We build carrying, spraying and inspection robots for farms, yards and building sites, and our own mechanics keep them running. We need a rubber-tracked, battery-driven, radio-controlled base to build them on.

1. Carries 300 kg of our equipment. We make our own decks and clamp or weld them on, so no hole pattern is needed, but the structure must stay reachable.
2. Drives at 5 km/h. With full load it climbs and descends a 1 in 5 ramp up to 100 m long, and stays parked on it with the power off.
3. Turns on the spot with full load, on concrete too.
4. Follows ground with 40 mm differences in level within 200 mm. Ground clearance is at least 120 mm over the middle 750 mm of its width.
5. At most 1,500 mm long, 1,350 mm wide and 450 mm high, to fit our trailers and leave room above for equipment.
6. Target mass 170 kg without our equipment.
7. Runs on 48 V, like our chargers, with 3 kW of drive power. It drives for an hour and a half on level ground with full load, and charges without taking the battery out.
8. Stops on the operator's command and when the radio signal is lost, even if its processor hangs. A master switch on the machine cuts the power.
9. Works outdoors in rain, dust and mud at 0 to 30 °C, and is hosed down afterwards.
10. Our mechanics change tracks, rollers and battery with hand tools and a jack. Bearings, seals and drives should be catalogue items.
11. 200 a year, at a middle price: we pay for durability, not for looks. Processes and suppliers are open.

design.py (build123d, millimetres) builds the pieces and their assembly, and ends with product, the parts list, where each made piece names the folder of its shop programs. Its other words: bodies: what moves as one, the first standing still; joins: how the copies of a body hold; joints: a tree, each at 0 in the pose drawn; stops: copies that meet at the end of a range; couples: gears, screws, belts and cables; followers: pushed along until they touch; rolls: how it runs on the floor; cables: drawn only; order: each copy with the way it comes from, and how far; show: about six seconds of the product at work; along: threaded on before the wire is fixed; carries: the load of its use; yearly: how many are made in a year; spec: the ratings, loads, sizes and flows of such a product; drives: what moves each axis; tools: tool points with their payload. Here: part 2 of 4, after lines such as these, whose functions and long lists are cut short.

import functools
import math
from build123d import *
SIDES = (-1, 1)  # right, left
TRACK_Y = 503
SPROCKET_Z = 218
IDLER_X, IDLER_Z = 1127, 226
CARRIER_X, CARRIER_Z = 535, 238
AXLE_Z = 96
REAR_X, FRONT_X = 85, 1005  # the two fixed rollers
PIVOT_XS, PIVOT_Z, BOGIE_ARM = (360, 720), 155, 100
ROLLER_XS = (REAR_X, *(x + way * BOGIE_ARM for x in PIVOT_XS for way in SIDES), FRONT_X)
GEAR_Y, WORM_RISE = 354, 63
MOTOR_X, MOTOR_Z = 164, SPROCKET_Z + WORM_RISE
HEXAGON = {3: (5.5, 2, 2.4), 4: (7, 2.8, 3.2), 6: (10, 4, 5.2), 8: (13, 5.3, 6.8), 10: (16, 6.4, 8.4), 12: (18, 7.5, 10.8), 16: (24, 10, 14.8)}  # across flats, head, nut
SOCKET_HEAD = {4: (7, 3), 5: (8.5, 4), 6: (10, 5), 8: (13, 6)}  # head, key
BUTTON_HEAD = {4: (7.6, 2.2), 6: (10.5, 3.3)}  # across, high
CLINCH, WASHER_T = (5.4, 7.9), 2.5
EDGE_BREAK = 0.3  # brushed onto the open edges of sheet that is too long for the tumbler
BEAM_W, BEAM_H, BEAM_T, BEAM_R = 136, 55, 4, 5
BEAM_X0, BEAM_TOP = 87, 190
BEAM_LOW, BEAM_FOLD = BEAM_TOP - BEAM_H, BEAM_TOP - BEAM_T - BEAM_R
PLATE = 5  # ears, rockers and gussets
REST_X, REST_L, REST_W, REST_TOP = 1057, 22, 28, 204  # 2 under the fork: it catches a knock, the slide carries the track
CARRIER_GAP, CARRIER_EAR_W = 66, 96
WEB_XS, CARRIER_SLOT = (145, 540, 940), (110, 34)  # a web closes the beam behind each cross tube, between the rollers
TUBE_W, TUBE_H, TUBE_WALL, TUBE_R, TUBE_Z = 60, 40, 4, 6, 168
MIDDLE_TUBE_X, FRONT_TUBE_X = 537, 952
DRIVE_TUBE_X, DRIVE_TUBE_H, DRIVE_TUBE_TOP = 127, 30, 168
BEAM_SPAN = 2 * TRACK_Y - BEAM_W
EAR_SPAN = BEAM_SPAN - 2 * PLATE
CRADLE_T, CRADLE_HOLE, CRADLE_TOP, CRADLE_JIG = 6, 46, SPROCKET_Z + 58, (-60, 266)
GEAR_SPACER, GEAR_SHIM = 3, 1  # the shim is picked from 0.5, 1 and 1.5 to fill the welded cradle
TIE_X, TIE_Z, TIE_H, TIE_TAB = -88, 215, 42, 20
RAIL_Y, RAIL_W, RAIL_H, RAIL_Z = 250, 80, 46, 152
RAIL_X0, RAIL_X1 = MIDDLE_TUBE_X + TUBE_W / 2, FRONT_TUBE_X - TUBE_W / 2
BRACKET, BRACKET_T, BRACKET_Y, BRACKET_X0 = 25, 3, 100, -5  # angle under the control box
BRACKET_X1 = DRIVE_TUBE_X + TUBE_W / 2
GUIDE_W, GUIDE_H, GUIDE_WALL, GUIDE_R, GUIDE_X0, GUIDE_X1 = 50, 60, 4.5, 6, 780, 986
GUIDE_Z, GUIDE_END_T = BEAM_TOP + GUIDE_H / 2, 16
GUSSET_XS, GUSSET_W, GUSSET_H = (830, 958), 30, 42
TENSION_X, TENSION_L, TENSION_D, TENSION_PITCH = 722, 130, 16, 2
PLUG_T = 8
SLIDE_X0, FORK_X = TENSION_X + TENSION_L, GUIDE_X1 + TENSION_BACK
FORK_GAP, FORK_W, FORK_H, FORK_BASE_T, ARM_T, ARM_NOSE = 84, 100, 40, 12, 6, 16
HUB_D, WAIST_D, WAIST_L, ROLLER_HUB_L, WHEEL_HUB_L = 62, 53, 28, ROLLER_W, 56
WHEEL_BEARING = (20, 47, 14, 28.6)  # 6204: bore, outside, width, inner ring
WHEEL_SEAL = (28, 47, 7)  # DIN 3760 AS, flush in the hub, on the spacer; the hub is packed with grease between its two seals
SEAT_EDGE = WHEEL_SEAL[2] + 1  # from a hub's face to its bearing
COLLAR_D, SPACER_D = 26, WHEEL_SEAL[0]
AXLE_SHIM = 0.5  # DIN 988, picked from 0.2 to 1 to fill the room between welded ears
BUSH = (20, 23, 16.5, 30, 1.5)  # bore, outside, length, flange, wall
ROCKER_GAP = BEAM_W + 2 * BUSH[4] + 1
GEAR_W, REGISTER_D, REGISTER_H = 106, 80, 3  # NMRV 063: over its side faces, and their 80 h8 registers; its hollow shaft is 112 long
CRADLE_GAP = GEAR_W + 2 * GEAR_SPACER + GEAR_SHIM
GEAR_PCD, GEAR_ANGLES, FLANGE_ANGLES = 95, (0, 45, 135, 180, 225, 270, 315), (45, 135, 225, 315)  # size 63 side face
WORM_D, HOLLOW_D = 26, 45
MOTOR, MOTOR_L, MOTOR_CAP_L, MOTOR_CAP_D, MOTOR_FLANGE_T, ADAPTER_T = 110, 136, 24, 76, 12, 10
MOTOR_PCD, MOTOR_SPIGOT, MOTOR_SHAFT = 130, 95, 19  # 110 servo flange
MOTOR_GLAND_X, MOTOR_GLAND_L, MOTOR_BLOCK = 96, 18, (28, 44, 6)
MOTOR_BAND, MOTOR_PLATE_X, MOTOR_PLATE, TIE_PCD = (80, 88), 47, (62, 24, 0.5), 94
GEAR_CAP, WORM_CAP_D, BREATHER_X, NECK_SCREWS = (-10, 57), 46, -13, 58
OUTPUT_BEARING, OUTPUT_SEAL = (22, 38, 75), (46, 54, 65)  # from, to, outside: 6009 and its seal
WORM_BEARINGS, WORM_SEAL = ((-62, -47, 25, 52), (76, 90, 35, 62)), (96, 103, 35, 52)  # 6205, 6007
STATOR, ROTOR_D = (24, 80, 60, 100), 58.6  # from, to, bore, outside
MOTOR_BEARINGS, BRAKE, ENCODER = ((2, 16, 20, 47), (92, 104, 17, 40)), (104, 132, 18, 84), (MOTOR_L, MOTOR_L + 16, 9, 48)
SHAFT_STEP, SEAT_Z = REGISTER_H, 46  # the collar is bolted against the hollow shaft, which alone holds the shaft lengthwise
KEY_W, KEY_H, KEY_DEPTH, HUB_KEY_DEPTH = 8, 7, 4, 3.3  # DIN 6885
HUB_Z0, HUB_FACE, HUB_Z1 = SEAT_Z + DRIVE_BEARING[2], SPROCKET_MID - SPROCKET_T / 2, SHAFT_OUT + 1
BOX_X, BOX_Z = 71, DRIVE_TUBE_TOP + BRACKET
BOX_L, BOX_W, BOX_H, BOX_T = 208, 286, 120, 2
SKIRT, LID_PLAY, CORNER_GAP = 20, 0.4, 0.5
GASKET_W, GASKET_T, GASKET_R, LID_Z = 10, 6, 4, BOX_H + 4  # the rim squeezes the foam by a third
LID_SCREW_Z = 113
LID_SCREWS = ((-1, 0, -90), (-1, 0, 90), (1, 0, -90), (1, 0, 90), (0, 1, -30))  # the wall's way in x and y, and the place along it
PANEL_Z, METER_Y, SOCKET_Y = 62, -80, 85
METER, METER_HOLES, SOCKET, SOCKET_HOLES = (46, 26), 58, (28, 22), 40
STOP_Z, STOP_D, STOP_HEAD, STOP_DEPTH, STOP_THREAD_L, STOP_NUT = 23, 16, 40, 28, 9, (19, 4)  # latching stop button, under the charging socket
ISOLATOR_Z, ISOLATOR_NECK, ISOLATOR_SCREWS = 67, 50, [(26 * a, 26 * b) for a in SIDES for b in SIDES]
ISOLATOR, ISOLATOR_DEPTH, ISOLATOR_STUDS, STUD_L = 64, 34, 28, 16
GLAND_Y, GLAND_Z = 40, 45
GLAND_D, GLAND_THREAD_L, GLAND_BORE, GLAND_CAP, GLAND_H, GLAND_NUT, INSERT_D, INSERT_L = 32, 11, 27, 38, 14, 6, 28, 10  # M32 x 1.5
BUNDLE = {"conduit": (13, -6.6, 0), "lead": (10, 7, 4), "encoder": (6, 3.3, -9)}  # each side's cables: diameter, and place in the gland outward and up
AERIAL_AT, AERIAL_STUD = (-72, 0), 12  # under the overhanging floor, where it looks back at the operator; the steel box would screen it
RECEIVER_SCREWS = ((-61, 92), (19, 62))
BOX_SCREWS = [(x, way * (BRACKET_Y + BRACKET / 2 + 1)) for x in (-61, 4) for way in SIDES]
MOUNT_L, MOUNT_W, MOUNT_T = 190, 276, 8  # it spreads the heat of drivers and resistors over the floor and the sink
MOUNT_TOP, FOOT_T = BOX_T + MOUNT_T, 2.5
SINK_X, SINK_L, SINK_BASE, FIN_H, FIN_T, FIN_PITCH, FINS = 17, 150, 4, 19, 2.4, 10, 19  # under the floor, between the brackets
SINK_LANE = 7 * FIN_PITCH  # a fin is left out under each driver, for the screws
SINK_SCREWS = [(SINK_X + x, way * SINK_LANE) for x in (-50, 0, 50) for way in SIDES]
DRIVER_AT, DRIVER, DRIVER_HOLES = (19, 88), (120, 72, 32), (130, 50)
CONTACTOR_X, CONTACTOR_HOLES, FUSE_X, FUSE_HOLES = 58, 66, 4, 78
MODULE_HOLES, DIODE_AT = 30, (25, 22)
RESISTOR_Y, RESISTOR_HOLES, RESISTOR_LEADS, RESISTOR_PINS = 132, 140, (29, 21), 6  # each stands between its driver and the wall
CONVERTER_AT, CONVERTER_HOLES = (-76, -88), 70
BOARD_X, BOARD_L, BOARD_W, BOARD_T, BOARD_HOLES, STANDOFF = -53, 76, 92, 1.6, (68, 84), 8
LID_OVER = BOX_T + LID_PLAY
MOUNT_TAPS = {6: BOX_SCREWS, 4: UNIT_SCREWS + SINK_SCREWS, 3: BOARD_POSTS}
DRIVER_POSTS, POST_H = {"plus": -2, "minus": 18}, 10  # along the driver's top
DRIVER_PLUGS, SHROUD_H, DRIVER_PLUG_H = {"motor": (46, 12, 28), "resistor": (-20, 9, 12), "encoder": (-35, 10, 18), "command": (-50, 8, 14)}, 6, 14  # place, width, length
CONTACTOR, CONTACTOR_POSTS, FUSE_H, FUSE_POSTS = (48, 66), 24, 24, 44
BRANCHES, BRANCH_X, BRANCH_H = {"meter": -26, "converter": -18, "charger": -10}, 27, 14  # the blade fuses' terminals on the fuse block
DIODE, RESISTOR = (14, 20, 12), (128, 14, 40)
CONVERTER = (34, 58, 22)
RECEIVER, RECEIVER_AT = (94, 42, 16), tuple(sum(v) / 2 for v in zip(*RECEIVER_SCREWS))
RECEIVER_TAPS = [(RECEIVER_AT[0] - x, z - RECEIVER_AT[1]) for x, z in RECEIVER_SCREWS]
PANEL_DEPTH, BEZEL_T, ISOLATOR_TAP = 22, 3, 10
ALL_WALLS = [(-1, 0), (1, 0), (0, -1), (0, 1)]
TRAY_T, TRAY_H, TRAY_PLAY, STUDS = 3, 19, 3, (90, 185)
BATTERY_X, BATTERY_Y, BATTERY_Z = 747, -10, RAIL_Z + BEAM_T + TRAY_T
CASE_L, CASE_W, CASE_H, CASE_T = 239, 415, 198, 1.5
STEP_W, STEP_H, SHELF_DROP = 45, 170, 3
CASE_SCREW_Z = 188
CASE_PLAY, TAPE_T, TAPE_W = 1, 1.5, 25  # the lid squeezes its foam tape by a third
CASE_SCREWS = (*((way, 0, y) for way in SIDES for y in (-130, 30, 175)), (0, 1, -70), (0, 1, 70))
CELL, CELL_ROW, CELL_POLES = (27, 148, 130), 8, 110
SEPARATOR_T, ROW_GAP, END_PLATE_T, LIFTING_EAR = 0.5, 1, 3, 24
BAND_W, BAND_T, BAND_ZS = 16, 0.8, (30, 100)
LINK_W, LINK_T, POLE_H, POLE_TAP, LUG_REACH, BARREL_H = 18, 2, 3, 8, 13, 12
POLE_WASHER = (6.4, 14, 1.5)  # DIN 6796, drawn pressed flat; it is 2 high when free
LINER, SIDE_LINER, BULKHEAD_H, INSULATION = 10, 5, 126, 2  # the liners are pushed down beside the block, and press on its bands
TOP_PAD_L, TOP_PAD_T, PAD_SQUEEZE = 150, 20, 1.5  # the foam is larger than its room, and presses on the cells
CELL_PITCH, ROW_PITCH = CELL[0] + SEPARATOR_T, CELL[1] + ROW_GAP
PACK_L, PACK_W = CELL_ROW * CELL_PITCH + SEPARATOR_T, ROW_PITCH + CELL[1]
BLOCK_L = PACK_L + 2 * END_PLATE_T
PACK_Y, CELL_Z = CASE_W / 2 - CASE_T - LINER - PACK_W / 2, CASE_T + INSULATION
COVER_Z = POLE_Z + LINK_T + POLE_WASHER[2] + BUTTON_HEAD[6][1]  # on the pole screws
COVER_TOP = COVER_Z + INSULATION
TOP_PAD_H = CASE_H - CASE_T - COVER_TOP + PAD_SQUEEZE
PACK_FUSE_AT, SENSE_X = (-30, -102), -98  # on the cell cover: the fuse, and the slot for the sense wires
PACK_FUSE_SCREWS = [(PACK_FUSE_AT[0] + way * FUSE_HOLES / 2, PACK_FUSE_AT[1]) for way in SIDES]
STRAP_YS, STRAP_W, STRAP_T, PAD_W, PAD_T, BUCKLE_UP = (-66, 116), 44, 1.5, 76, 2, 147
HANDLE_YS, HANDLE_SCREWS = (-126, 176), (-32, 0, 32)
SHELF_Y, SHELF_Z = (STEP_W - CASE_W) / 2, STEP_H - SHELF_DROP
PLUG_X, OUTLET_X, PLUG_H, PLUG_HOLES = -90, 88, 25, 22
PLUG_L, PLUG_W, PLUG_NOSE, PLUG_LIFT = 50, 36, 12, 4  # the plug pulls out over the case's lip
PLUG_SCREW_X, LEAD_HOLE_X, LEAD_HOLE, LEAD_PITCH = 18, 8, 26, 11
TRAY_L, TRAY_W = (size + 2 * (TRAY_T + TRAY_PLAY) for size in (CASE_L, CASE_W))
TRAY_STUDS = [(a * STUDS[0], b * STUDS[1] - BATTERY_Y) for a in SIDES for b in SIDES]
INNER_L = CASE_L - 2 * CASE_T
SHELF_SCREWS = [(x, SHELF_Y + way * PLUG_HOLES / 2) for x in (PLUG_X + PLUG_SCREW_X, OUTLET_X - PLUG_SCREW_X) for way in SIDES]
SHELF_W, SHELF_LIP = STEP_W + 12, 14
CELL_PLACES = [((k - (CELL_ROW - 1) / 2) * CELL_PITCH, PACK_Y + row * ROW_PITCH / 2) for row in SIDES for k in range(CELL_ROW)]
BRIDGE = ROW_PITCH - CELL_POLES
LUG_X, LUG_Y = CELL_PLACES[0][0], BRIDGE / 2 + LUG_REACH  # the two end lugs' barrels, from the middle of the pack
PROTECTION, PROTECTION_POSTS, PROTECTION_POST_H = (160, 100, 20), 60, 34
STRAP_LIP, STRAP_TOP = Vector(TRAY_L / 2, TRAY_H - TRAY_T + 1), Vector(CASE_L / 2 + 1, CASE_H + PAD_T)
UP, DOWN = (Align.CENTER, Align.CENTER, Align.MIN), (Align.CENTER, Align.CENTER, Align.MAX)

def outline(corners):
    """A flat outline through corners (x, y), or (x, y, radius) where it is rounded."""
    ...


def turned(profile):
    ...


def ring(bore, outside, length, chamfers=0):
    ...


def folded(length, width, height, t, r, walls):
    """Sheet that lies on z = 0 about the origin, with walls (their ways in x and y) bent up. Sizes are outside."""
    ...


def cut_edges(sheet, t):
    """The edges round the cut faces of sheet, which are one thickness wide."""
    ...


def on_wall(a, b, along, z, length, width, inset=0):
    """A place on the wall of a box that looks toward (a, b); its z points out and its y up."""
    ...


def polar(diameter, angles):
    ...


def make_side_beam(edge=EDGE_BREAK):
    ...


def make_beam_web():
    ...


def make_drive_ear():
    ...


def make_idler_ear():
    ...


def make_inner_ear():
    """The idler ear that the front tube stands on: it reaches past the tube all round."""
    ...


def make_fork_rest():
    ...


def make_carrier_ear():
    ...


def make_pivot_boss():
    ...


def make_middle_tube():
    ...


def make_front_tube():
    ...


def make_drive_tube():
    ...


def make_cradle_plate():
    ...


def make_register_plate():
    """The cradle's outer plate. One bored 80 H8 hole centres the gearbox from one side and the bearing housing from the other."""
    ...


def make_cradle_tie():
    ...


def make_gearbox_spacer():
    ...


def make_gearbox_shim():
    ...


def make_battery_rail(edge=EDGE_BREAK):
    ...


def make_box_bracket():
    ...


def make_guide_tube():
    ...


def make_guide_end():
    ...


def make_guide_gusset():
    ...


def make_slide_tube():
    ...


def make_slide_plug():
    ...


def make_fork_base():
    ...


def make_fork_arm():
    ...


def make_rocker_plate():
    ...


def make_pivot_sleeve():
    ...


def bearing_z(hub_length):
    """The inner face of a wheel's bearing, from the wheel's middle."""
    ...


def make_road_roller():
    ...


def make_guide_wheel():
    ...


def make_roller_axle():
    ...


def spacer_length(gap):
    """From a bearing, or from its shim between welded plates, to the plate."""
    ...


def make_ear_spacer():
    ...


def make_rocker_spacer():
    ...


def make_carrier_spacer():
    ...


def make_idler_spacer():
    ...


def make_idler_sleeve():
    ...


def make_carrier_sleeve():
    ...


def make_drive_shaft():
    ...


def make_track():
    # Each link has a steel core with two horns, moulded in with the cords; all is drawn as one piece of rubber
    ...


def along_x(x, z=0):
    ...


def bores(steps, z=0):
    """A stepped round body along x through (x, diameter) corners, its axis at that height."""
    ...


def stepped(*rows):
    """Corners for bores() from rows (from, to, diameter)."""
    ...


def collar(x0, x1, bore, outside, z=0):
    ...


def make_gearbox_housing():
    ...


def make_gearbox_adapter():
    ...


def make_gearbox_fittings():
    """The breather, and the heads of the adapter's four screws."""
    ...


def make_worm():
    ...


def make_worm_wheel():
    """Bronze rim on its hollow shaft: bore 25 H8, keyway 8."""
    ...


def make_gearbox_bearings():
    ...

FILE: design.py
def make_gearbox_seals():
    with BuildPart() as seals:
        for way in SIDES:
            with Locations(Plane((0, way * OUTPUT_SEAL[0], 0), z_dir=(0, way, 0))):
                add(ring(HOLLOW_D, OUTPUT_SEAL[2], OUTPUT_SEAL[1] - OUTPUT_SEAL[0], 0.8))
            with Locations(Plane((GEAR_CAP[0], way * (GEAR_W / 2 - 5), GEAR_CAP[1]), z_dir=(0, way, 0))):
                Cylinder(16, 3, align=UP)
        add(collar(*WORM_SEAL, WORM_RISE))
    return seals.part


# ================================================================ servo motor, bought; origin in its flange, x toward its back, cables toward +y
def motor_side(x, lift=0):
    """A place on the face that the cables leave."""
    return Plane((x, MOTOR / 2 + lift, 0), x_dir=(1, 0, 0), z_dir=(0, 1, 0))


def make_motor_housing():
    (a, b, _, front), (c, d, _, rear) = MOTOR_BEARINGS
    with BuildPart() as housing:
        with BuildSketch(along_x(0)):
            RectangleRounded(MOTOR, MOTOR, 9)
            with Locations(*polar(MOTOR_PCD, FLANGE_ANGLES)):
                Circle(4.5, mode=Mode.SUBTRACT)
        extrude(amount=MOTOR_FLANGE_T)
        with BuildSketch(along_x(MOTOR_FLANGE_T)) as body:
            Rectangle(MOTOR, MOTOR)
            with GridLocations(MOTOR, MOTOR, 2, 2):
                RectangleRounded(38, 38, 11, mode=Mode.SUBTRACT)  # room for the flange screws
            fillet([v for v in body.vertices() if max(abs(v.X), abs(v.Y)) > MOTOR / 2 - 0.1], 3)
        extrude(amount=MOTOR_L - MOTOR_FLANGE_T)
        add(bores(stepped((-3, 0, MOTOR_SPIGOT - 0.04))))
        with BuildSketch(along_x(MOTOR_FLANGE_T)):
            with PolarLocations(MOTOR / 2, 4):
                Rectangle(2, 3)  # one groove along each face of the drawn case
        extrude(amount=MOTOR_L - MOTOR_FLANGE_T, mode=Mode.SUBTRACT)
        for x0, x1 in ((MOTOR_FLANGE_T + 1, MOTOR_FLANGE_T + 2), MOTOR_BAND):  # the front shield's seam, and the band of the rear shield before the brake
            with BuildSketch(along_x(x0)):
                Rectangle(MOTOR + 2, MOTOR + 2)
                Rectangle(MOTOR - 2, MOTOR - 2, mode=Mode.SUBTRACT)
            extrude(amount=x1 - x0, mode=Mode.SUBTRACT)
        with BuildSketch(motor_side(MOTOR_GLAND_X, -1)):
            RectangleRounded(*MOTOR_BLOCK[:2], 4)  # terminal cover
        extrude(amount=MOTOR_BLOCK[2] + 1)
        with Locations(motor_side(MOTOR_GLAND_X)):
            add(turned([(0, 0), (10.5, 0), (10.5, MOTOR_GLAND_L, 3), (0, MOTOR_GLAND_L)]))
        add(bores(stepped((-3, a, 26), (a, b, front), (b, c, STATOR[3]), (c, d, rear), (d, MOTOR_L - 3, 92), (MOTOR_L - 3, MOTOR_L, 14))), mode=Mode.SUBTRACT)
    return housing.part


def make_motor_cap():
    end = MOTOR_L + MOTOR_CAP_L
    with BuildPart() as cap:
        add(bores(stepped((MOTOR_L, end, MOTOR_CAP_D))))
        fillet(cap.edges().group_by(Axis.X)[-1], 6)
        with Locations(Plane((MOTOR_L + 10, MOTOR_CAP_D / 2 - 2, 0), z_dir=(0, 1, 0))):
            Cylinder(7, 12, align=UP)  # encoder gland
        add(bores(stepped((MOTOR_L, end - 3, MOTOR_CAP_D - 6))), mode=Mode.SUBTRACT)
        add(bores(stepped((end - 0.8, end, 34))), mode=Mode.SUBTRACT)
    return cap.part


def make_motor_plate():
    with BuildPart() as plate:
        with BuildSketch(motor_side(MOTOR_PLATE_X)):
            RectangleRounded(*MOTOR_PLATE[:2], 1.5)
        extrude(amount=MOTOR_PLATE[2])
    return plate.part


def make_motor_fittings():
    """The heads of the tie screws, and of the screws of the terminal cover and the cap."""
    with BuildPart() as fittings:
        with Locations(along_x(MOTOR_L)):
            with Locations(*polar(TIE_PCD, FLANGE_ANGLES)):
                add(socket_head(5))
        with Locations(motor_side(MOTOR_GLAND_X, MOTOR_BLOCK[2])):
            with GridLocations(0, MOTOR_BLOCK[1] - 11, 1, 2):
                add(round_head(*BUTTON_HEAD[4]))
        with Locations(along_x(MOTOR_L + MOTOR_CAP_L - 0.8)):
            add(round_head(*BUTTON_HEAD[4]))
    return fittings.part


def make_motor_stator():
    a, b, bore, outside = STATOR
    return bores([(a - 6, bore + 6), (a - 6, outside - 12), (a, outside - 12), (a, outside), (b, outside), (b, outside - 12), (b + 8, outside - 12), (b + 8, bore + 6),
                  (b, bore + 6), (b, bore), (a, bore), (a, bore + 6)])


def make_motor_rotor():
    (a, b, front, _), (c, _, rear, _) = MOTOR_BEARINGS
    with BuildPart() as rotor:
        add(bores(stepped((-40, a, MOTOR_SHAFT - 0.02), (a, b + 0.2, front - 0.04), (b + 0.2, STATOR[0], 26), (*STATOR[:2], ROTOR_D), (STATOR[1], c - 0.2, 24),
                          (c - 0.2, BRAKE[1], rear - 0.04), (BRAKE[1], ENCODER[1] - 1, 8))))
        with BuildSketch(Plane.XZ):
            with Locations((-23, 0)):
                SlotOverall(28, 5.98)  # key 6 x 6 x 28
        extrude(amount=MOTOR_SHAFT / 2 + 2.5)
    return rotor.part


def make_motor_bearings():
    with BuildPart() as bearings:
        for row in MOTOR_BEARINGS:
            add(collar(*row))
    return bearings.part


def make_motor_brake():
    a, b, bore, outside = BRAKE
    return bores([(a, 44), (a, outside), (b - 10, outside), (b - 10, 66), (b - 3, 66), (b - 3, outside), (b, outside), (b, bore), (b - 10, bore), (b - 10, 44)])


def make_motor_encoder():
    return collar(*ENCODER)


# ================================================================ control box
def box_wall(a, b, along, z, inset=0):
    return on_wall(a, b, along, z, BOX_L, BOX_W, inset)


def make_control_box():
    with BuildPart() as box:
        add(folded(BOX_L, BOX_W, BOX_H, BOX_T, BOX_T, ALL_WALLS))  # its corners, and the lid's, are welded shut before coating; the beads are left out
        with Locations((*AERIAL_AT, BOX_T)):
            Hole(4.2, BOX_T)
        with Locations(*[(x, y, BOX_T) for x, y in BOX_SCREWS]):
            Hole(3.3, BOX_T)
        with Locations(*[(x, y, BOX_T) for x, y in SINK_SCREWS]):
            Hole(2.25, BOX_T)
        with Locations(box_wall(-1, 0, 0, ISOLATOR_Z)):
            Hole(ISOLATOR_NECK / 2 + 0.3, BOX_T)
            with Locations(*ISOLATOR_SCREWS):
                Hole(2.25, BOX_T)
        for y, window, holes in ((METER_Y, METER, METER_HOLES), (SOCKET_Y, SOCKET, SOCKET_HOLES)):
            with BuildSketch(Plane(box_wall(-1, 0, y, PANEL_Z))):
                RectangleRounded(window[0] + 0.6, window[1] + 0.6, 1)
                with GridLocations(holes, 0, 2, 1):
                    Circle(1.7)
            extrude(amount=-BOX_T, mode=Mode.SUBTRACT)
        with Locations(*[box_wall(1, 0, way * GLAND_Y, GLAND_Z) for way in SIDES]):
            Hole(GLAND_D / 2 + 0.2, BOX_T)
        with Locations(box_wall(-1, 0, SOCKET_Y, STOP_Z)):
            Hole(STOP_D / 2 + 0.2, BOX_T)
        with Locations(*[box_wall(0, 1, x, z) for x, z in RECEIVER_SCREWS]):
            Hole(1.7, BOX_T)
        with Locations(*[box_wall(*screw, LID_SCREW_Z) for screw in LID_SCREWS]):
            Hole(CLINCH[0] / 2, BOX_T)
    return box.part


def make_box_lid():
    with BuildPart() as lid:
        with Locations(Location((0, 0, LID_Z + BOX_T), (180, 0, 0))):
            add(folded(BOX_L + 2 * LID_OVER, BOX_W + 2 * LID_OVER, SKIRT, BOX_T, BOX_T / 2, ALL_WALLS))
        with Locations(*[box_wall(*screw, LID_SCREW_Z, -LID_OVER) for screw in LID_SCREWS]):
            Hole(2.4, BOX_T)
    return lid.part


def make_lid_gasket():
    with BuildPart() as gasket:
        with BuildSketch():
            Rectangle(BOX_L, BOX_W)
            RectangleRounded(BOX_L - 2 * GASKET_W, BOX_W - 2 * GASKET_W, GASKET_R, mode=Mode.SUBTRACT)
        extrude(amount=GASKET_T)
    return gasket.part


def make_mounting_plate():
    with BuildPart() as plate:
        with BuildSketch():
            RectangleRounded(MOUNT_L, MOUNT_W, 6)
            with Locations(AERIAL_AT):
                Circle(12, mode=Mode.SUBTRACT)  # room for a socket on the aerial's nut
            for size, places in MOUNT_TAPS.items():
                with Locations(*places):
                    Circle(size / 2, mode=Mode.SUBTRACT)
        extrude(amount=MOUNT_T)
    return plate.part


def sink_section():
    """Its back lies on y = 0, and its fins point to -y."""
    places = [(k - (FINS - 1) / 2) * FIN_PITCH for k in range(FINS)]
    with BuildSketch() as section:
        Rectangle(2 * places[-1] + FIN_T, SINK_BASE, align=(Align.CENTER, Align.MAX))
        with Locations(*[(x, -SINK_BASE) for x in places if abs(x) != SINK_LANE]):
            Rectangle(FIN_T, FIN_H, align=(Align.CENTER, Align.MAX))
        fillet(section.vertices(), 1)
    return section.sketch


def make_heat_sink():
    with BuildPart() as sink:
        extrude(sink_section(), SINK_L / 2, both=True)
        with Locations(*[Location((y, 0, x - SINK_X), (-90, 0, 0)) for x, y in SINK_SCREWS]):
            Hole(2.25, SINK_BASE)
    return sink.part


def make_control_board():
    with BuildPart() as board:
        with BuildSketch():
            Rectangle(BOARD_L, BOARD_W)
            with GridLocations(*BOARD_HOLES, 2, 2):
                Circle(1.6, mode=Mode.SUBTRACT)
        extrude(amount=BOARD_T)
    return board.part


def footed(length, width, holes):
    """The foot of a unit that is screwed down with M4."""
    with BuildPart() as foot:
        with BuildSketch():
            RectangleRounded(length, width, 3)
            with Locations(*holes):
                Circle(2.25, mode=Mode.SUBTRACT)
        extrude(amount=FOOT_T)
    return foot.part


def keyed(x, width, length):
    """A plug's outline; one corner is cut off, so that it goes in one way only."""
    a, b = width / 2, length / 2
    return outline([(x - a, -b), (x + a, -b), (x + a, b - 3), (x + a - 3, b), (x - a, b)])


def make_servo_driver():
    with BuildPart() as driver:
        add(footed(DRIVER_HOLES[0] + 10, DRIVER[1], [(a * DRIVER_HOLES[0] / 2, b * DRIVER_HOLES[1] / 2) for a in SIDES for b in SIDES]))
        Box(*DRIVER, align=UP)
        with Locations(*[(x, 0, DRIVER[2]) for x in DRIVER_POSTS.values()]):
            Cylinder(4, POST_H, align=UP)
        with BuildSketch(Plane.XY.offset(DRIVER[2])):
            for x, width, length in DRIVER_PLUGS.values():
                with Locations((x, 0)):
                    Rectangle(width + 3, length + 3)
                add(keyed(x, width, length), mode=Mode.SUBTRACT)
        extrude(amount=SHROUD_H)
    return driver.part


def make_driver_plugs():
    """Each has a size of its own and a latch, and passes the hole of a gland on its lead."""
    with BuildPart() as plugs:
        with BuildSketch(Plane.XY.offset(DRIVER[2])):
            add([keyed(*plug) for plug in DRIVER_PLUGS.values()])
        extrude(amount=DRIVER_PLUG_H)
    return plugs.part


def make_contactor():
    with BuildPart() as contactor:
        add(footed(20, CONTACTOR_HOLES + 12, [(0, way * CONTACTOR_HOLES / 2) for way in SIDES]))
        Cylinder(CONTACTOR[0] / 2, CONTACTOR[1], align=UP)
        with GridLocations(0, CONTACTOR_POSTS, 1, 2):
            Cylinder(4, CONTACTOR[1] + 12, align=UP)
    return contactor.part


def make_fuse():
    with BuildPart() as fuse:
        add(footed(24, FUSE_HOLES + 10, [(0, way * FUSE_HOLES / 2) for way in SIDES]))
        Box(24, FUSE_POSTS + 20, 12, align=UP)
        Box(16, 26, 20, align=UP)
        with GridLocations(0, FUSE_POSTS, 1, 2):
            Cylinder(4, FUSE_H, align=UP)
    return fuse.part


def make_fuse_block():
    """The main fuse, and three blade fuses on the bar of its inlet stud."""
    with BuildPart() as fuses:
        add(make_fuse())
        with Locations((BRANCH_X - 7, BRANCHES["converter"])):
            Box(20, 26, BRANCH_H, align=UP)
        with Locations(*[(BRANCH_X - 9, y, BRANCH_H) for y in BRANCHES.values()]):
            Box(11, 4, 8, align=UP)
    return fuses.part


def potted(size, holes):
    with BuildPart() as module:
        add(footed(size[0], holes + 8, [(0, way * holes / 2) for way in SIDES]))
        Box(*size, align=UP)
    return module.part


def make_converter():
    return potted(CONVERTER, CONVERTER_HOLES)


def make_charging_diode():
    return potted(DIODE, MODULE_HOLES)


def make_brake_resistor():
    with BuildPart() as resistor:
        add(footed(RESISTOR_HOLES + 10, RESISTOR[1], [(way * RESISTOR_HOLES / 2, 0) for way in SIDES]))
        Box(*RESISTOR, align=UP)
    return resistor.part


def make_receiver():
    with BuildPart() as receiver:
        Box(*RECEIVER, align=DOWN)
        fillet(receiver.edges().filter_by(Axis.Z), 3)
        with Locations(*RECEIVER_TAPS):
            Hole(1.5, 9)  # M3
    return receiver.part


def make_aerial():
    return turned([(0, -28), (7, -28, 4), (9, -3), (9, 0), (4, 0), (4, AERIAL_STUD), (0, AERIAL_STUD)])


def panel_unit(body, holes, hollow):
    with BuildPart() as unit:
        with BuildSketch():
            RectangleRounded(holes + 9, body[1] + 8, 4)
            with GridLocations(holes, 0, 2, 1):
                Circle(1.7, mode=Mode.SUBTRACT)
        extrude(amount=BEZEL_T)
        with BuildSketch():
            RectangleRounded(*body, 1)
        extrude(amount=-PANEL_DEPTH)
        with Locations((0, 0, BEZEL_T)):
            Box(body[0] - 4, body[1] - 4, hollow, align=DOWN, mode=Mode.SUBTRACT)
    return unit.part


def make_meter():
    return panel_unit(METER, METER_HOLES, 1.5)


def make_meter_glass():
    with BuildPart() as glass:
        with Locations((0, 0, BEZEL_T - 1.5)):
            Box(METER[0] - 4, METER[1] - 4, 1, align=UP)
    return glass.part


def make_charging_socket():
    with BuildPart() as socket:
        add(panel_unit(SOCKET, SOCKET_HOLES, 16))
        with Locations((-7, -2, -14), (7, -2, -14), (0, 2, -14)):
            Box(2, 4, 13, align=UP)
    return socket.part


def make_isolator_body():
    """Origin in the outer face of the wall; it is fitted from inside."""
    with BuildPart() as body:
        with BuildSketch(Plane.XY.offset(-BOX_T)):
            RectangleRounded(ISOLATOR, ISOLATOR, 5)
        extrude(amount=-ISOLATOR_DEPTH)
        with Locations((0, 0, -BOX_T)):
            Cylinder(ISOLATOR_NECK / 2, BOX_T + 3, align=UP)
            with Locations(*ISOLATOR_SCREWS):
                Hole(2, ISOLATOR_TAP)  # M4
        with Locations(*[(way * ISOLATOR_STUDS / 2, 0, -BOX_T) for way in SIDES]):
            Cylinder(5, ISOLATOR_DEPTH + STUD_L, align=DOWN)
        Cylinder(6, 20, mode=Mode.SUBTRACT)
        with Locations((0, 0, -10)):
            Cylinder(9, 4, align=UP, mode=Mode.SUBTRACT)  # holds the knob's cam
    return body.part


def make_isolator_knob():
    with BuildPart() as knob:
        add(turned([(0, -9.9), (8.9, -9.9), (8.9, -6.1), (5.9, -6.1), (5.9, 3.1), (22, 3.1), (22, 11, 3), (0, 13)]))
        with BuildSketch(Plane.XY.offset(9)):
            RectangleRounded(14, 42, 5)
        extrude(amount=21, taper=3)
        fillet(knob.edges().group_by(Axis.Z)[-1], 2)
    return knob.part


def make_stop_button():
    """Origin in the outer face of the wall; its lock nut goes on from inside."""
    screwed, body, head = STOP_D / 2, STOP_D / 2 - 0.5, STOP_HEAD / 2
    return turned([(0, -STOP_DEPTH), (body, -STOP_DEPTH), (body, -STOP_THREAD_L), (screwed, -STOP_THREAD_L), (screwed, 0), (12, 0), (12, 10), (head, 14), (head, 22, 3), (0, 26)])


def make_stop_nut():
    with BuildPart() as lock_nut:
        add(hexagon(*STOP_NUT))
        Hole(STOP_D / 2)
    return lock_nut.part


def make_gland_body():
    # Its two halves close round the finished leads, and squeeze the insert on them; they are drawn as one
    bore, seat, thread, cap, edge = GLAND_BORE / 2, INSERT_D / 2, GLAND_D / 2, GLAND_CAP / 2, (GLAND_H - INSERT_L) / 2
    return turned([(bore, -GLAND_THREAD_L), (thread, -GLAND_THREAD_L), (thread, 0), (cap, 0), (cap, GLAND_H, 3), (bore, GLAND_H), (bore, GLAND_H - edge), (seat, GLAND_H - edge),
                   (seat, edge), (bore, edge)])


def make_gland_insert():
    """It is slit to each hole; in the right gland it lies the other way round."""
    with BuildPart() as insert:
        Cylinder(INSERT_D / 2, INSERT_L)
        for d, out, up in BUNDLE.values():
            with Locations((out, up)):
                Hole(d / 2)
    return insert.part


def make_gland_nut():
    with BuildPart() as lock_nut:
        add(hexagon(GLAND_CAP, GLAND_NUT))
        Hole(GLAND_D / 2)
    return lock_nut.part


def make_cable_tie():
    with BuildPart() as tie:
        add(ring(25, 27.6, 4.8))
        with Locations((0, -15.5, 2.4)):
            Box(8, 5.6, 7.9)
    return tie.part


# ================================================================ battery
def case_wall(a, b, along, inset=0):
    return on_wall(a, b, along, CASE_SCREW_Z, CASE_L, CASE_W, inset)


def make_battery_tray(edge=EDGE_BREAK):
    with BuildPart() as tray:
        add(folded(TRAY_L, TRAY_W, TRAY_H, TRAY_T, TRAY_T, ALL_WALLS))
        with BuildSketch():
            with GridLocations(0, 160, 1, 2):
                RectangleRounded(160, 130, 15)  # lets water out
        extrude(amount=TRAY_T, mode=Mode.SUBTRACT)
        if edge:
            chamfer([e for e in cut_edges(tray, TRAY_T) if e.center().Z > TRAY_H / 2 or abs(e.center().X) < STUDS[0]], edge)  # the walls and the windows
        with Locations(*TRAY_STUDS):
            Hole(3)
    return tray.part


def make_battery_case(edge=EDGE_BREAK):
    """Bottom and both ends; it is too deep to be folded on all four sides."""
    with BuildPart() as case:
        add(folded(INNER_L, CASE_W, CASE_H, CASE_T, CASE_T, [(0, -1), (0, 1)]))
        with Locations((0, -CASE_W / 2, STEP_H)):
            Box(CASE_L, 2 * STEP_W, CASE_H, align=UP, mode=Mode.SUBTRACT)
        if edge:
            chamfer(cut_edges(case, CASE_T), edge)
        with Locations(*[case_wall(*screw) for screw in CASE_SCREWS if screw[1]]):
            Hole(2.4, CASE_T)
    return case.part


def make_case_side(edge=EDGE_BREAK):
    half = CASE_W / 2
    with BuildPart() as side:
        with BuildSketch():
            add(outline([(-half, 0, 2 * CASE_T), (half, 0, 2 * CASE_T), (half, CASE_H), (STEP_W - half, CASE_H), (STEP_W - half, STEP_H), (-half, STEP_H)]))
            with Locations(*[(y, CASE_SCREW_Z) for way, _, y in CASE_SCREWS if way > 0]):
                Circle(2.4, mode=Mode.SUBTRACT)
        extrude(amount=CASE_T)
        if edge:
            chamfer([e for face in side.faces().filter_by(Plane.XY) for e in face.outer_wire().edges()], edge)
    return side.part


def make_battery_lid():
    inset = CASE_T + CASE_PLAY
    width = CASE_W - STEP_W - inset
    with BuildPart() as lid:
        with Locations(Location((0, CASE_W / 2 - inset - width / 2, CASE_H), (180, 0, 0))):
            add(folded(CASE_L - 2 * inset, width, CASE_H - SHELF_Z - CASE_PLAY, CASE_T, CASE_T, ALL_WALLS))  # its -y skirt is the riser of the step
        with Locations(*[case_wall(*screw, inset) for screw in CASE_SCREWS], *[(x, y, CASE_H) for x in HANDLE_SCREWS for y in HANDLE_YS]):
            Hole(CLINCH[0] / 2, CASE_T)
    return lid.part


def make_battery_shelf():
    with BuildPart() as shelf:
        with Locations(Location((0, CASE_T + (SHELF_W - CASE_W) / 2, SHELF_Z), (180, 0, 0))):
            add(folded(INNER_L, SHELF_W, SHELF_LIP, CASE_T, CASE_T, ALL_WALLS))
        with Locations(*[(x, y, SHELF_Z) for x, y in SHELF_SCREWS]):
            Hole(CLINCH[0] / 2, CASE_T)
        with Locations((OUTLET_X + LEAD_HOLE_X, SHELF_Y, SHELF_Z)):
            Hole(LEAD_HOLE / 2 + 0.3, CASE_T)  # the leads come up into the outlet
    return shelf.part


def make_shelf_sealant():
    """The shelf's ends are welded in; its long seam lies too near its nuts for that, and is filled with silicone."""
    bend = 2 * CASE_T
    with BuildPart() as bead:
        with BuildSketch(Plane.YZ):
            Rectangle(bend - 1, bend - 1, align=(Align.MIN, Align.MAX))
            with Locations((bend, -bend)):
                Circle(bend, mode=Mode.SUBTRACT)
        extrude(amount=INNER_L / 2, both=True)
    return bead.part


def make_skirt_tape():
    """One length, stuck round three skirts of the lid; the case screws pass through it."""
    inset = CASE_T + CASE_PLAY
    length, width = CASE_L - 2 * inset, CASE_W - STEP_W - inset
    with BuildPart() as tape:
        with BuildSketch(Plane.XY.offset(SHELF_Z + TAPE_T)):
            with Locations((0, STEP_W - CASE_W / 2)):
                Rectangle(length + 2 * TAPE_T, width + TAPE_T, align=(Align.CENTER, Align.MIN))
                Rectangle(length, width, align=(Align.CENTER, Align.MIN), mode=Mode.SUBTRACT)
        extrude(amount=TAPE_W)
        with Locations(*[case_wall(*screw) for screw in CASE_SCREWS]):
            Hole(2, inset)
    return tape.part


def make_riser_tape():
    """It is stuck on the shelf, under the edge of the lid's riser."""
    return sheet_pad(INNER_L, 8, TAPE_T)


def make_cell_bulkhead():
    return folded(INNER_L, BULKHEAD_H, 18, CASE_T, CASE_T, [(-1, 0), (1, 0)])


def sheet_pad(length, width, thickness):
    with BuildPart() as pad:
        Box(length, width, thickness, align=UP)
    return pad.part


def make_side_liner():
    return sheet_pad(PACK_W + 2 * LINER, CELL[2], SIDE_LINER)


def make_end_liner():
    return sheet_pad(INNER_L - 2 * SIDE_LINER, CELL[2], LINER)


def make_top_pad():
    return sheet_pad(TOP_PAD_L, TOP_PAD_H, TOP_PAD_T)


def make_insulating_board():
    return sheet_pad(BLOCK_L, PACK_W, INSULATION)


def make_cell_separator():
    return sheet_pad(CELL[1], CELL[2], SEPARATOR_T)


def make_row_separator():
    return sheet_pad(PACK_L, CELL[2] + POLE_H, ROW_GAP)  # it reaches up to the row link


def make_end_plate():
    """Origin in its foot; the cell cover lies on its top edge."""
    top = COVER_Z - CELL_Z
    with BuildPart() as plate:
        with BuildSketch():
            Rectangle(PACK_W, top, align=(Align.CENTER, Align.MIN))
            with Locations(*[(way * ROW_PITCH / 2, top) for way in SIDES]):
                RectangleRounded(LIFTING_EAR, LIFTING_EAR, 8)  # the block is lowered and lifted by these
                Circle(5, mode=Mode.SUBTRACT)
        extrude(amount=END_PLATE_T)
    return plate.part


def make_cell_band():
    with BuildPart() as band:
        with BuildSketch():
            RectangleRounded(BLOCK_L + 2 * BAND_T, PACK_W + 2 * BAND_T, BAND_T)
            Rectangle(BLOCK_L, PACK_W, mode=Mode.SUBTRACT)
        extrude(amount=BAND_W / 2, both=True)
    return band.part


def make_strap_pad():
    return sheet_pad(CASE_L, PAD_W, PAD_T)


def make_cell():
    with BuildPart() as cell:
        Box(*CELL, align=UP)
        fillet(cell.edges().filter_by(Axis.Z), 2)
        with GridLocations(0, CELL_POLES, 1, 2):
            Cylinder(7, CELL[2] + POLE_H, align=UP)
            with Locations((0, 0, CELL[2] + POLE_H)):
                Hole(3, POLE_TAP)  # M6
    return cell.part


def link(span):
    with BuildPart() as part:
        with BuildSketch():
            RectangleRounded(span + LINK_W, LINK_W, 3)
            with GridLocations(span, 0, 2, 1):
                Circle(3.3, mode=Mode.SUBTRACT)
        extrude(amount=LINK_T)
    return part.part


def make_cell_link():
    return link(CELL_PITCH)


def make_row_link():
    return link(BRIDGE)


def make_cable_lug():
    with BuildPart() as lug:
        with BuildSketch():
            with Locations((LUG_REACH / 2, 0)):
                SlotCenterToCenter(LUG_REACH, POLE_WASHER[1])
            Circle(3.2, mode=Mode.SUBTRACT)
        extrude(amount=LINK_T)
        with Locations((LUG_REACH, 0)):
            Cylinder(5, BARREL_H, align=UP)
    return lug.part


def make_cell_cover():
    with BuildPart() as cover:
        add(make_insulating_board())
        with BuildSketch():
            with GridLocations(BLOCK_L, ROW_PITCH, 2, 2):
                Rectangle(2 * END_PLATE_T + 2, LIFTING_EAR + 2)
            with Locations(*[(LUG_X, way * LUG_Y) for way in SIDES]):
                Circle(7)  # the two end lugs
            with Locations((SENSE_X, 0)):
                RectangleRounded(8, 24, 2)
            with Locations(*PACK_FUSE_SCREWS):
                Circle(2.25)
        extrude(amount=INSULATION, mode=Mode.SUBTRACT)
    return cover.part


def make_protection_board():
    with BuildPart() as unit:
        Box(*PROTECTION, align=UP)
        with Locations((0, 0, PROTECTION[2])):
            with GridLocations(0, 8, 1, 8):
                Box(PROTECTION[0] - 30, 4, 6, mode=Mode.SUBTRACT)
        with Locations(*[(way * PROTECTION_POSTS / 2, LUG_Y) for way in SIDES]):
            Cylinder(5, PROTECTION_POST_H, align=UP)
    return unit.part


def plug_body(x0, x1, low=0, screws=None):
    with BuildPart() as body:
        with Locations(((x0 + x1) / 2, 0, low)):
            Box(x1 - x0, PLUG_W, PLUG_H - low, align=UP)
        fillet(body.edges().filter_by(Axis.X), 3)
        if screws:
            with Locations(*[(screws, way * PLUG_HOLES / 2) for way in SIDES]):
                Hole(2.25)
    return body.part


def plug_nose(play):
    with BuildPart() as nose:
        with BuildSketch(along_x(0, (PLUG_LIFT + PLUG_H) / 2)):
            RectangleRounded(PLUG_W - 8 + play, PLUG_H - PLUG_LIFT - 7 + play, 2)
        extrude(amount=PLUG_NOSE + play)
    return nose.part

def make_plug_socket():
    with BuildPart() as socket:
        add(plug_body(0, PLUG_L / 2, screws=PLUG_SCREW_X))
        add(plug_nose(0.2), mode=Mode.SUBTRACT)
    return socket.part


def make_power_plug():
    with BuildPart() as plug:
        add([plug_body(-PLUG_L / 2, 0, PLUG_LIFT), plug_nose(0)])
    return plug.part


def make_battery_outlet():
    with BuildPart() as outlet:
        add(plug_body(-PLUG_L / 2 - 3, PLUG_L / 2 + 3, screws=-PLUG_SCREW_X))
        with Locations((LEAD_HOLE_X, 0, -4)):
            Cylinder(LEAD_HOLE / 2, 4, align=UP)  # lines the hole in the shelf
            Cylinder(LEAD_HOLE / 2 - 1.5, PLUG_H - 1, align=UP, mode=Mode.SUBTRACT)
    return outlet.part


def make_handle():
    """Chest handle, its bail folded toward +y over the strap."""
    lift = PAD_T + STRAP_T + 7.2
    with BuildPart() as handle:
        with BuildSketch():
            with Locations((0, 5)):
                RectangleRounded(86, 26, 4)
            with Locations(*[(x, 0) for x in HANDLE_SCREWS]):
                Circle(2.25, mode=Mode.SUBTRACT)
        extrude(amount=1.5)
        with Locations((0, 12, 0)):
            Box(62, 10, lift, align=UP)
        with Locations(Location((0, 12, lift), (0, 90, 0))):
            Cylinder(5, 62)
        with BuildLine() as bail:
            FilletPolyline((-30, 12, lift), (-39, 12, lift), (-39, 66, lift), (39, 66, lift), (39, 12, lift), (30, 12, lift), radius=6)
        with BuildSketch(Plane(bail.line @ 0, z_dir=bail.line % 0)):
            Circle(2.5)
        sweep()
    return handle.part


def make_handle_grip():
    with BuildPart() as grip:
        with Locations(Location((-32, 66, PAD_T + STRAP_T + 7.2), (0, 90, 0))):
            add(ring(5, 14, 64, 1))
    return grip.part


def make_strap():
    """It runs under the tray, over its lips and over the pad."""
    half = [(TRAY_L / 2, -TRAY_T, 2 * TRAY_T), (STRAP_LIP.X, STRAP_LIP.Y, 10), (STRAP_TOP.X, STRAP_TOP.Y, 1.5)]
    inside = outline([*half, *[(-x, z, r) for x, z, r in reversed(half)]])
    with BuildPart() as strap:
        with BuildSketch(Plane.XZ):
            offset(inside, STRAP_T)
            add(inside, mode=Mode.SUBTRACT)
        extrude(amount=STRAP_W / 2, both=True)
    return strap.part


def make_buckle():
    with BuildPart() as buckle:
        with BuildSketch():
            RectangleRounded(36, 30, 5)
            with Locations((0, -26)):
                RectangleRounded(14, 34, 5)  # lever
        extrude(amount=4)
        with Locations((0, 3, 9)):
            Cylinder(5, 36, rotation=(0, 90, 0))
            with GridLocations(32, 0, 2, 1):
                Cylinder(9, 4, rotation=(0, 90, 0))
    return buckle.part


# ================================================================ standard parts
def hexagon(flats, height):
    with BuildPart() as head:
        Cylinder(0.58 * flats, height, align=UP)
        chamfer(head.edges().filter_by(GeomType.CIRCLE), 0.07 * flats)
        with BuildSketch():
            RegularPolygon(flats / 2, 6, major_radius=False)
        extrude(amount=height, mode=Mode.INTERSECT)
    return head.part


def socket_head(d):
    with BuildPart() as head:
        Cylinder(SOCKET_HEAD[d][0] / 2, d, align=UP)
        with BuildSketch(Plane.XY.offset(d)):
            RegularPolygon(SOCKET_HEAD[d][1] / 2, 6, major_radius=False)
        extrude(amount=-0.55 * d, mode=Mode.SUBTRACT)
    return head.part


def round_head(diameter, height):
    with BuildPart() as head:
        add(turned([(0, 0), (diameter / 2, 0), (diameter / 2, height, 0.8 * height), (0, height)]))
        with BuildSketch(Plane.XY.offset(height)):
            RegularPolygon(diameter / 6, 6, major_radius=False)
        extrude(amount=-0.6 * height, mode=Mode.SUBTRACT)
    return head.part


@functools.cache
def screw(standard, d, length):
    with BuildPart() as part:
        add(hexagon(*HEXAGON[d][:2]) if standard == "ISO4017" else socket_head(d) if standard == "ISO4762" else round_head(*BUTTON_HEAD[d]) if standard == "ISO7380" else round_head(5.6, 2.4))
        Cylinder(d / 2, length, align=DOWN)
    return part.part


@functools.cache
def nut(d, insert=0, thin=0):
    flats, height = HEXAGON[d][0], thin or HEXAGON[d][2]
    with BuildPart() as part:
        add(hexagon(flats, height))
        if insert:
            with Locations((0, 0, height)):
                Cone(0.47 * flats, 0.4 * flats, insert, align=UP)
        Hole(d / 2)
    return part.part


def make_clinch_nut():
    return turned([(2, -0.9), (CLINCH[0] / 2, -0.9), (CLINCH[0] / 2, 0), (CLINCH[1] / 2, 0), (CLINCH[1] / 2, 2), (2, 2)])


def make_stud():
    return turned([(0, 0), (3, 0), (3, 15.4), (2.4, 16), (0, 16)])


def make_standoff():
    with BuildPart() as post:
        add(hexagon(5.5, STANDOFF))
        Cylinder(1.5, 6, align=DOWN)
        with Locations((0, 0, STANDOFF)):
            Hole(1.5, 6)
    return post.part


def make_bush():
    bore, outside, length, flange, wall = BUSH
    return turned([(bore / 2, wall - length), (outside / 2, wall - length), (outside / 2, 0), (flange / 2, 0), (flange / 2, wall), (bore / 2, wall, 0.9)])


def inner_ring(bearing):
    return ring(bearing[0], bearing[3], bearing[2])


def outer_ring(bearing):
    return ring(bearing[3] + 0.4, bearing[1], bearing[2], 0.3)


def lip_seal(bore, outside, width):
    """Its air side lies on z = 0, with the dust lip."""
    r, rim = bore / 2, outside / 2
    return turned([(rim, 0), (rim, width - 0.7), (rim - 0.6, width), (rim - 2, width), (rim - 2, 2), (r + 2.2, 2), (r + 2.2, width - 0.4), (r + 1.5, width - 0.4), (r, 0.72 * width),
                   (r + 1.3, 1.6), (r, 0.6), (r + 1.5, 0)])


def key(length):
    with BuildPart() as part:
        with BuildSketch():
            SlotOverall(length, KEY_W)
        extrude(amount=KEY_H)
        chamfer(part.edges().group_by(Axis.Z)[0] + part.edges().group_by(Axis.Z)[-1], 0.3)
    return part.part


# ================================================================ places
def across(x, y, z, way):
    """The piece's z points that way along y."""
    return Location((x, y, z), (-90 * way, 0, 0))


def upright(y, thickness, x=0, z=0):
    """A plate that is drawn in (x, z), with its middle at y."""
    return across(x, y + thickness / 2, z, -1)


def lengthwise(x, y, z, way=1):
    """The piece's z points that way along x, and its y up."""
    return Plane((x, y, z), x_dir=(0, way, 0), z_dir=(way, 0, 0)).location


def rise(z):
    return Location((0, 0, z))


FLIP = Rot(180, 0, 0)
TRACKS = [side * TRACK_Y for side in SIDES]
FLANKS = [(y, way) for y in TRACKS for way in SIDES]
PIVOTS = [(x, y) for y in TRACKS for x in PIVOT_XS]
ROLLERS = [(x, y, BEAM_W if x in (REAR_X, FRONT_X) else ROCKER_GAP) for y in TRACKS for x in ROLLER_XS]  # with the room between its plates
WHEELS = [*[(x, y, AXLE_Z, ROLLER_HUB_L, gap) for x, y, gap in ROLLERS],
          *[(x, y, z, WHEEL_HUB_L, gap) for x, z, gap in ((CARRIER_X, CARRIER_Z, CARRIER_GAP), (IDLER_X, IDLER_Z, FORK_GAP)) for y in TRACKS]]
SEATS = [across(x, y + way * bearing_z(hub), z, way) for x, y, z, hub, _ in WHEELS for way in SIDES]
SHIMMED = [k for k, wheel in enumerate(WHEELS) if wheel[4] != ROCKER_GAP]
BOLTS = [*[(x, y, PIVOT_Z, ROCKER_GAP / 2 + PLATE) for x, y in PIVOTS], *[(CARRIER_X, y, CARRIER_Z, CARRIER_GAP / 2 + PLATE) for y in TRACKS],
         *[(IDLER_X, y, IDLER_Z, FORK_GAP / 2 + ARM_T) for y in TRACKS]]
BOLT_HEADS = [across(x, y + math.copysign(half, y), z, math.copysign(1, y)) for x, y, z, half in BOLTS]
NUT_SEATS = [*[across(x, y + way * (gap / 2 + PLATE), AXLE_Z, way) for x, y, gap in ROLLERS for way in SIDES],
             *[across(x, y - math.copysign(half, y), z, -math.copysign(1, y)) for x, y, z, half in BOLTS]]
CRADLE_OUT = GEAR_Y + GEAR_W / 2
CRADLE_IN = CRADLE_OUT - CRADLE_GAP
GEARBOXES = [Location((0, side * GEAR_Y, SPROCKET_Z)) for side in SIDES]
MOTORS = [Location((MOTOR_X, side * GEAR_Y, MOTOR_Z), (90 + 90 * side, 0, 0)) for side in SIDES]  # the cables leave inboard
SHAFTS = [across(0, side * CRADLE_OUT, SPROCKET_Z, side) for side in SIDES]
SHAFT_ENDS = [shaft * end for shaft in SHAFTS for end in (rise(-GEAR_W - SHAFT_STEP) * FLIP, rise(HUB_Z1))]
MOTOR_BOLTS = [(side * GEAR_Y + y, MOTOR_Z + z) for side in SIDES for y, z in polar(MOTOR_PCD, FLANGE_ANGLES)]
BOX, BATTERY = Location((BOX_X, 0, BOX_Z)), Location((BATTERY_X, BATTERY_Y, BATTERY_Z))
SWITCH = BOX * box_wall(-1, 0, 0, ISOLATOR_Z)
STOP_BUTTON = BOX * box_wall(-1, 0, SOCKET_Y, STOP_Z)
PANEL_SCREWS = [BOX * box_wall(-1, 0, y + way * holes / 2, PANEL_Z) for y, holes in ((METER_Y, METER_HOLES), (SOCKET_Y, SOCKET_HOLES)) for way in SIDES]
DRIVERS = [BOX * Location((DRIVER_AT[0], side * DRIVER_AT[1], MOUNT_TOP)) for side in SIDES]
GLANDS = [BOX * box_wall(1, 0, side * GLAND_Y, GLAND_Z) for side in SIDES]
TIE = Plane((269, -160, 218), x_dir=(-1, 0, 0), z_dir=(0, 1, 0)).location  # the battery's leads hang on the right motor's conduit
COVER = BATTERY * Location((0, PACK_Y, COVER_TOP))
PLUG = BATTERY * Location((PLUG_X, SHELF_Y, SHELF_Z))
HANDLES = [BATTERY * Location((0, y, CASE_H), turn) for y, turn in zip(HANDLE_YS, (0, 180))]
BLOCK_Z = CELL_Z + CELL[2] / 2
POLES = [(x, y + way * CELL_POLES / 2) for x, y in CELL_PLACES for way in SIDES]
STRAP_LEAN = math.degrees(math.atan2(STRAP_LIP.X - STRAP_TOP.X, STRAP_TOP.Y - STRAP_LIP.Y))

if __name__ == "__main__":
    def all_of(piece, places):
        return [place * piece for place in places]

    def spacer_places(room):
        return [across(x, y + way * (gap - spacer_length(gap)) / 2, z, way) for x, y, z, _, gap in WHEELS if gap == room for way in SIDES]

    assembly = Compound(children=[
        *all_of(make_side_beam(), [Location((0, y, 0)) for y in TRACKS]),  # Side beam
        *all_of(make_beam_web(), [lengthwise(x - PLATE / 2, y, BEAM_LOW) for y in TRACKS for x in WEB_XS]),  # Beam web
        *all_of(make_drive_ear(), [upright(y + way * (BEAM_W + PLATE) / 2, PLATE) for y, way in FLANKS]),  # Drive ear
        *all_of(make_idler_ear(), [upright(side * (TRACK_Y + (BEAM_W + PLATE) / 2), PLATE) for side in SIDES]),  # Idler ear
        *all_of(make_inner_ear(), [upright(side * (EAR_SPAN + PLATE) / 2, PLATE) for side in SIDES]),  # Inner ear
        *all_of(make_fork_rest(), [Location((REST_X, y + way * (BEAM_W - REST_W) / 2, REST_TOP - PLATE)) for y, way in FLANKS]),  # Fork rest
        *all_of(make_carrier_ear(), [upright(y + way * (CARRIER_GAP + PLATE) / 2, PLATE, CARRIER_X, BEAM_TOP) for y, way in FLANKS]),  # Carrier ear
        *all_of(make_pivot_boss(), [across(x, y, PIVOT_Z, 1) for x, y in PIVOTS]),  # Pivot boss
        *all_of(make_guide_tube(), [lengthwise(GUIDE_X0, y, GUIDE_Z) for y in TRACKS]),  # Guide tube
        *all_of(make_guide_end(), [lengthwise(GUIDE_X0 - GUIDE_END_T, y, GUIDE_Z) for y in TRACKS]),  # Guide end
        *all_of(make_guide_gusset(), [lengthwise(x - way * PLATE / 2, y + way * GUIDE_W / 2, BEAM_TOP, way) for y, way in FLANKS for x in GUSSET_XS]),  # Guide gusset
        across(MIDDLE_TUBE_X, -BEAM_SPAN / 2, TUBE_Z, 1) * make_middle_tube(),  # Middle tube-1
        across(FRONT_TUBE_X, -EAR_SPAN / 2, TUBE_Z, 1) * make_front_tube(),  # Front tube-1
        across(DRIVE_TUBE_X, -EAR_SPAN / 2, DRIVE_TUBE_TOP - DRIVE_TUBE_H / 2, 1) * make_drive_tube(),  # Drive tube-1
        *all_of(make_cradle_plate(), [upright(side * (CRADLE_IN - CRADLE_T / 2), CRADLE_T) for side in SIDES]),  # Cradle plate
        *all_of(make_register_plate(), [upright(side * (CRADLE_OUT + CRADLE_T / 2), CRADLE_T) for side in SIDES]),  # Register plate
        *all_of(make_cradle_tie(), [lengthwise(TIE_X - CRADLE_T / 2, side * (CRADLE_IN + CRADLE_OUT) / 2, TIE_Z) for side in SIDES]),  # Cradle tie
        *all_of(make_battery_rail(), [Location(((RAIL_X0 + RAIL_X1) / 2, side * (RAIL_Y - RAIL_W / 2), RAIL_Z), 90 - 90 * side) for side in SIDES]),  # Battery rail
        *all_of(make_box_bracket(), [Plane(((BRACKET_X0 + BRACKET_X1) / 2, side * BRACKET_Y, BOX_Z), x_dir=(0, side, 0), z_dir=(-side, 0, 0)).location for side in SIDES]),  # Box bracket

        *all_of(make_bush(), [across(x, y + way * BEAM_W / 2, PIVOT_Z, way) for x, y in PIVOTS for way in SIDES]),  # Pivot bush
        *all_of(make_pivot_sleeve(), [across(x, y, PIVOT_Z, 1) for x, y in PIVOTS]),  # Pivot sleeve
        *all_of(make_rocker_plate(), [upright(y + way * (ROCKER_GAP + PLATE) / 2, PLATE, x, PIVOT_Z) for x, y in PIVOTS for way in SIDES]),  # Rocker plate
        *all_of(make_road_roller(), [across(x, y, AXLE_Z, 1) for x, y, _ in ROLLERS]),  # Road roller
        *all_of(make_roller_axle(), [across(x, y, AXLE_Z, 1) for x, y, _ in ROLLERS]),  # Roller axle
        *all_of(make_ear_spacer(), spacer_places(BEAM_W)),  # Ear spacer
        *all_of(make_rocker_spacer(), spacer_places(ROCKER_GAP)),  # Rocker spacer
        *all_of(make_carrier_spacer(), spacer_places(CARRIER_GAP)),  # Carrier spacer
        *all_of(make_idler_spacer(), spacer_places(FORK_GAP)),  # Idler spacer
        *all_of(ring(WHEEL_BEARING[0], SPACER_D, AXLE_SHIM), [seat * rise(WHEEL_BEARING[2]) for k in SHIMMED for seat in SEATS[2 * k:2 * k + 2]]),  # Axle shim
        *all_of(make_guide_wheel(), [across(x, y, z, 1) for x, y, z, *_ in WHEELS[len(ROLLERS):]]),  # Guide wheel
        *all_of(make_carrier_sleeve(), [across(CARRIER_X, y, CARRIER_Z, 1) for y in TRACKS]),  # Carrier sleeve
        *all_of(make_idler_sleeve(), [across(IDLER_X, y, IDLER_Z, 1) for y in TRACKS]),  # Idler sleeve
        *all_of(inner_ring(WHEEL_BEARING), SEATS),  # Wheel bearing inner
        *all_of(outer_ring(WHEEL_BEARING), SEATS),  # Wheel bearing outer
        *all_of(lip_seal(*WHEEL_SEAL), [seat * rise(WHEEL_BEARING[2] + SEAT_EDGE) * FLIP for seat in SEATS]),  # Wheel seal
        *all_of(screw("ISO4017", 12, 170), BOLT_HEADS[:4]),  # Pivot bolt
        *all_of(screw("ISO4017", 12, 100), BOLT_HEADS[4:6]),  # Carrier bolt
        *all_of(screw("ISO4017", 12, 120), BOLT_HEADS[6:]),  # Idler bolt
        *all_of(ring(13, 24, WASHER_T), NUT_SEATS),  # Axle washer
        *all_of(nut(12, 3.6), [seat * rise(WASHER_T) for seat in NUT_SEATS]),  # Axle nut

        *all_of(make_slide_tube(), [lengthwise(SLIDE_X0 + PLUG_T, y, GUIDE_Z) for y in TRACKS]),  # Slide tube
        *all_of(make_slide_plug(), [lengthwise(SLIDE_X0, y, GUIDE_Z) for y in TRACKS]),  # Slide plug
        *all_of(make_fork_base(), [lengthwise(FORK_X, y, IDLER_Z) for y in TRACKS]),  # Fork base
        *all_of(make_fork_arm(), [upright(y + way * (FORK_GAP + ARM_T) / 2, ARM_T, IDLER_X, IDLER_Z) for y, way in FLANKS]),  # Fork arm
        *all_of(screw("ISO4017", TENSION_D, TENSION_L), [lengthwise(TENSION_X, y, GUIDE_Z, -1) for y in TRACKS]),  # Tension screw
        *all_of(nut(TENSION_D), [lengthwise(GUIDE_X0 - GUIDE_END_T, y, GUIDE_Z, -1) for y in TRACKS]),  # Tension nut
        *all_of(make_track(), [across(0, y, 0, -1) for y in TRACKS]),  # Track

        *all_of(make_gearbox_housing(), GEARBOXES),  # Gearbox housing
        *all_of(make_gearbox_adapter(), GEARBOXES),  # Gearbox adapter
        *all_of(make_gearbox_fittings(), GEARBOXES),  # Gearbox fittings
        *all_of(make_gearbox_bearings(), GEARBOXES),  # Gearbox bearings
        *all_of(make_gearbox_seals(), GEARBOXES),  # Gearbox seals
        *all_of(make_worm(), [place * rise(WORM_RISE) for place in GEARBOXES]),  # Worm
        *all_of(make_worm_wheel(), [shaft * rise(-GEAR_W / 2) for shaft in SHAFTS]),  # Worm wheel
        *all_of(make_gearbox_spacer(), [shaft * rise(-GEAR_W - k * GEAR_SPACER) for shaft in SHAFTS for k in (1, 2)]),  # Gearbox spacer
        *all_of(make_gearbox_shim(), [shaft * rise(-CRADLE_GAP) for shaft in SHAFTS]),  # Gearbox shim
        *all_of(screw("ISO4017", 8, 25), [across(x, side * (CRADLE_IN - CRADLE_T), SPROCKET_Z + z, -side) for side in SIDES for x, z in polar(GEAR_PCD, GEAR_ANGLES)]),  # Gearbox screw
        *all_of(make_motor_housing(), MOTORS),  # Motor housing
        *all_of(make_motor_cap(), MOTORS),  # Motor cap
        *all_of(make_motor_plate(), MOTORS),  # Motor plate
        *all_of(make_motor_fittings(), MOTORS),  # Motor fittings
        *all_of(make_motor_stator(), MOTORS),  # Motor stator
        *all_of(make_motor_rotor(), MOTORS),  # Motor rotor
        *all_of(make_motor_bearings(), MOTORS),  # Motor bearings
        *all_of(make_motor_brake(), MOTORS),  # Motor brake
        *all_of(make_motor_encoder(), MOTORS),  # Motor encoder
        *all_of(screw("ISO4762", 8, 35), [lengthwise(MOTOR_X + MOTOR_FLANGE_T, y, z) for y, z in MOTOR_BOLTS]),  # Motor screw
        *all_of(nut(8, 2.4), [lengthwise(MOTOR_X - ADAPTER_T, y, z, -1) for y, z in MOTOR_BOLTS]),  # Motor nut
        *all_of(make_drive_shaft(), SHAFTS),  # Drive shaft
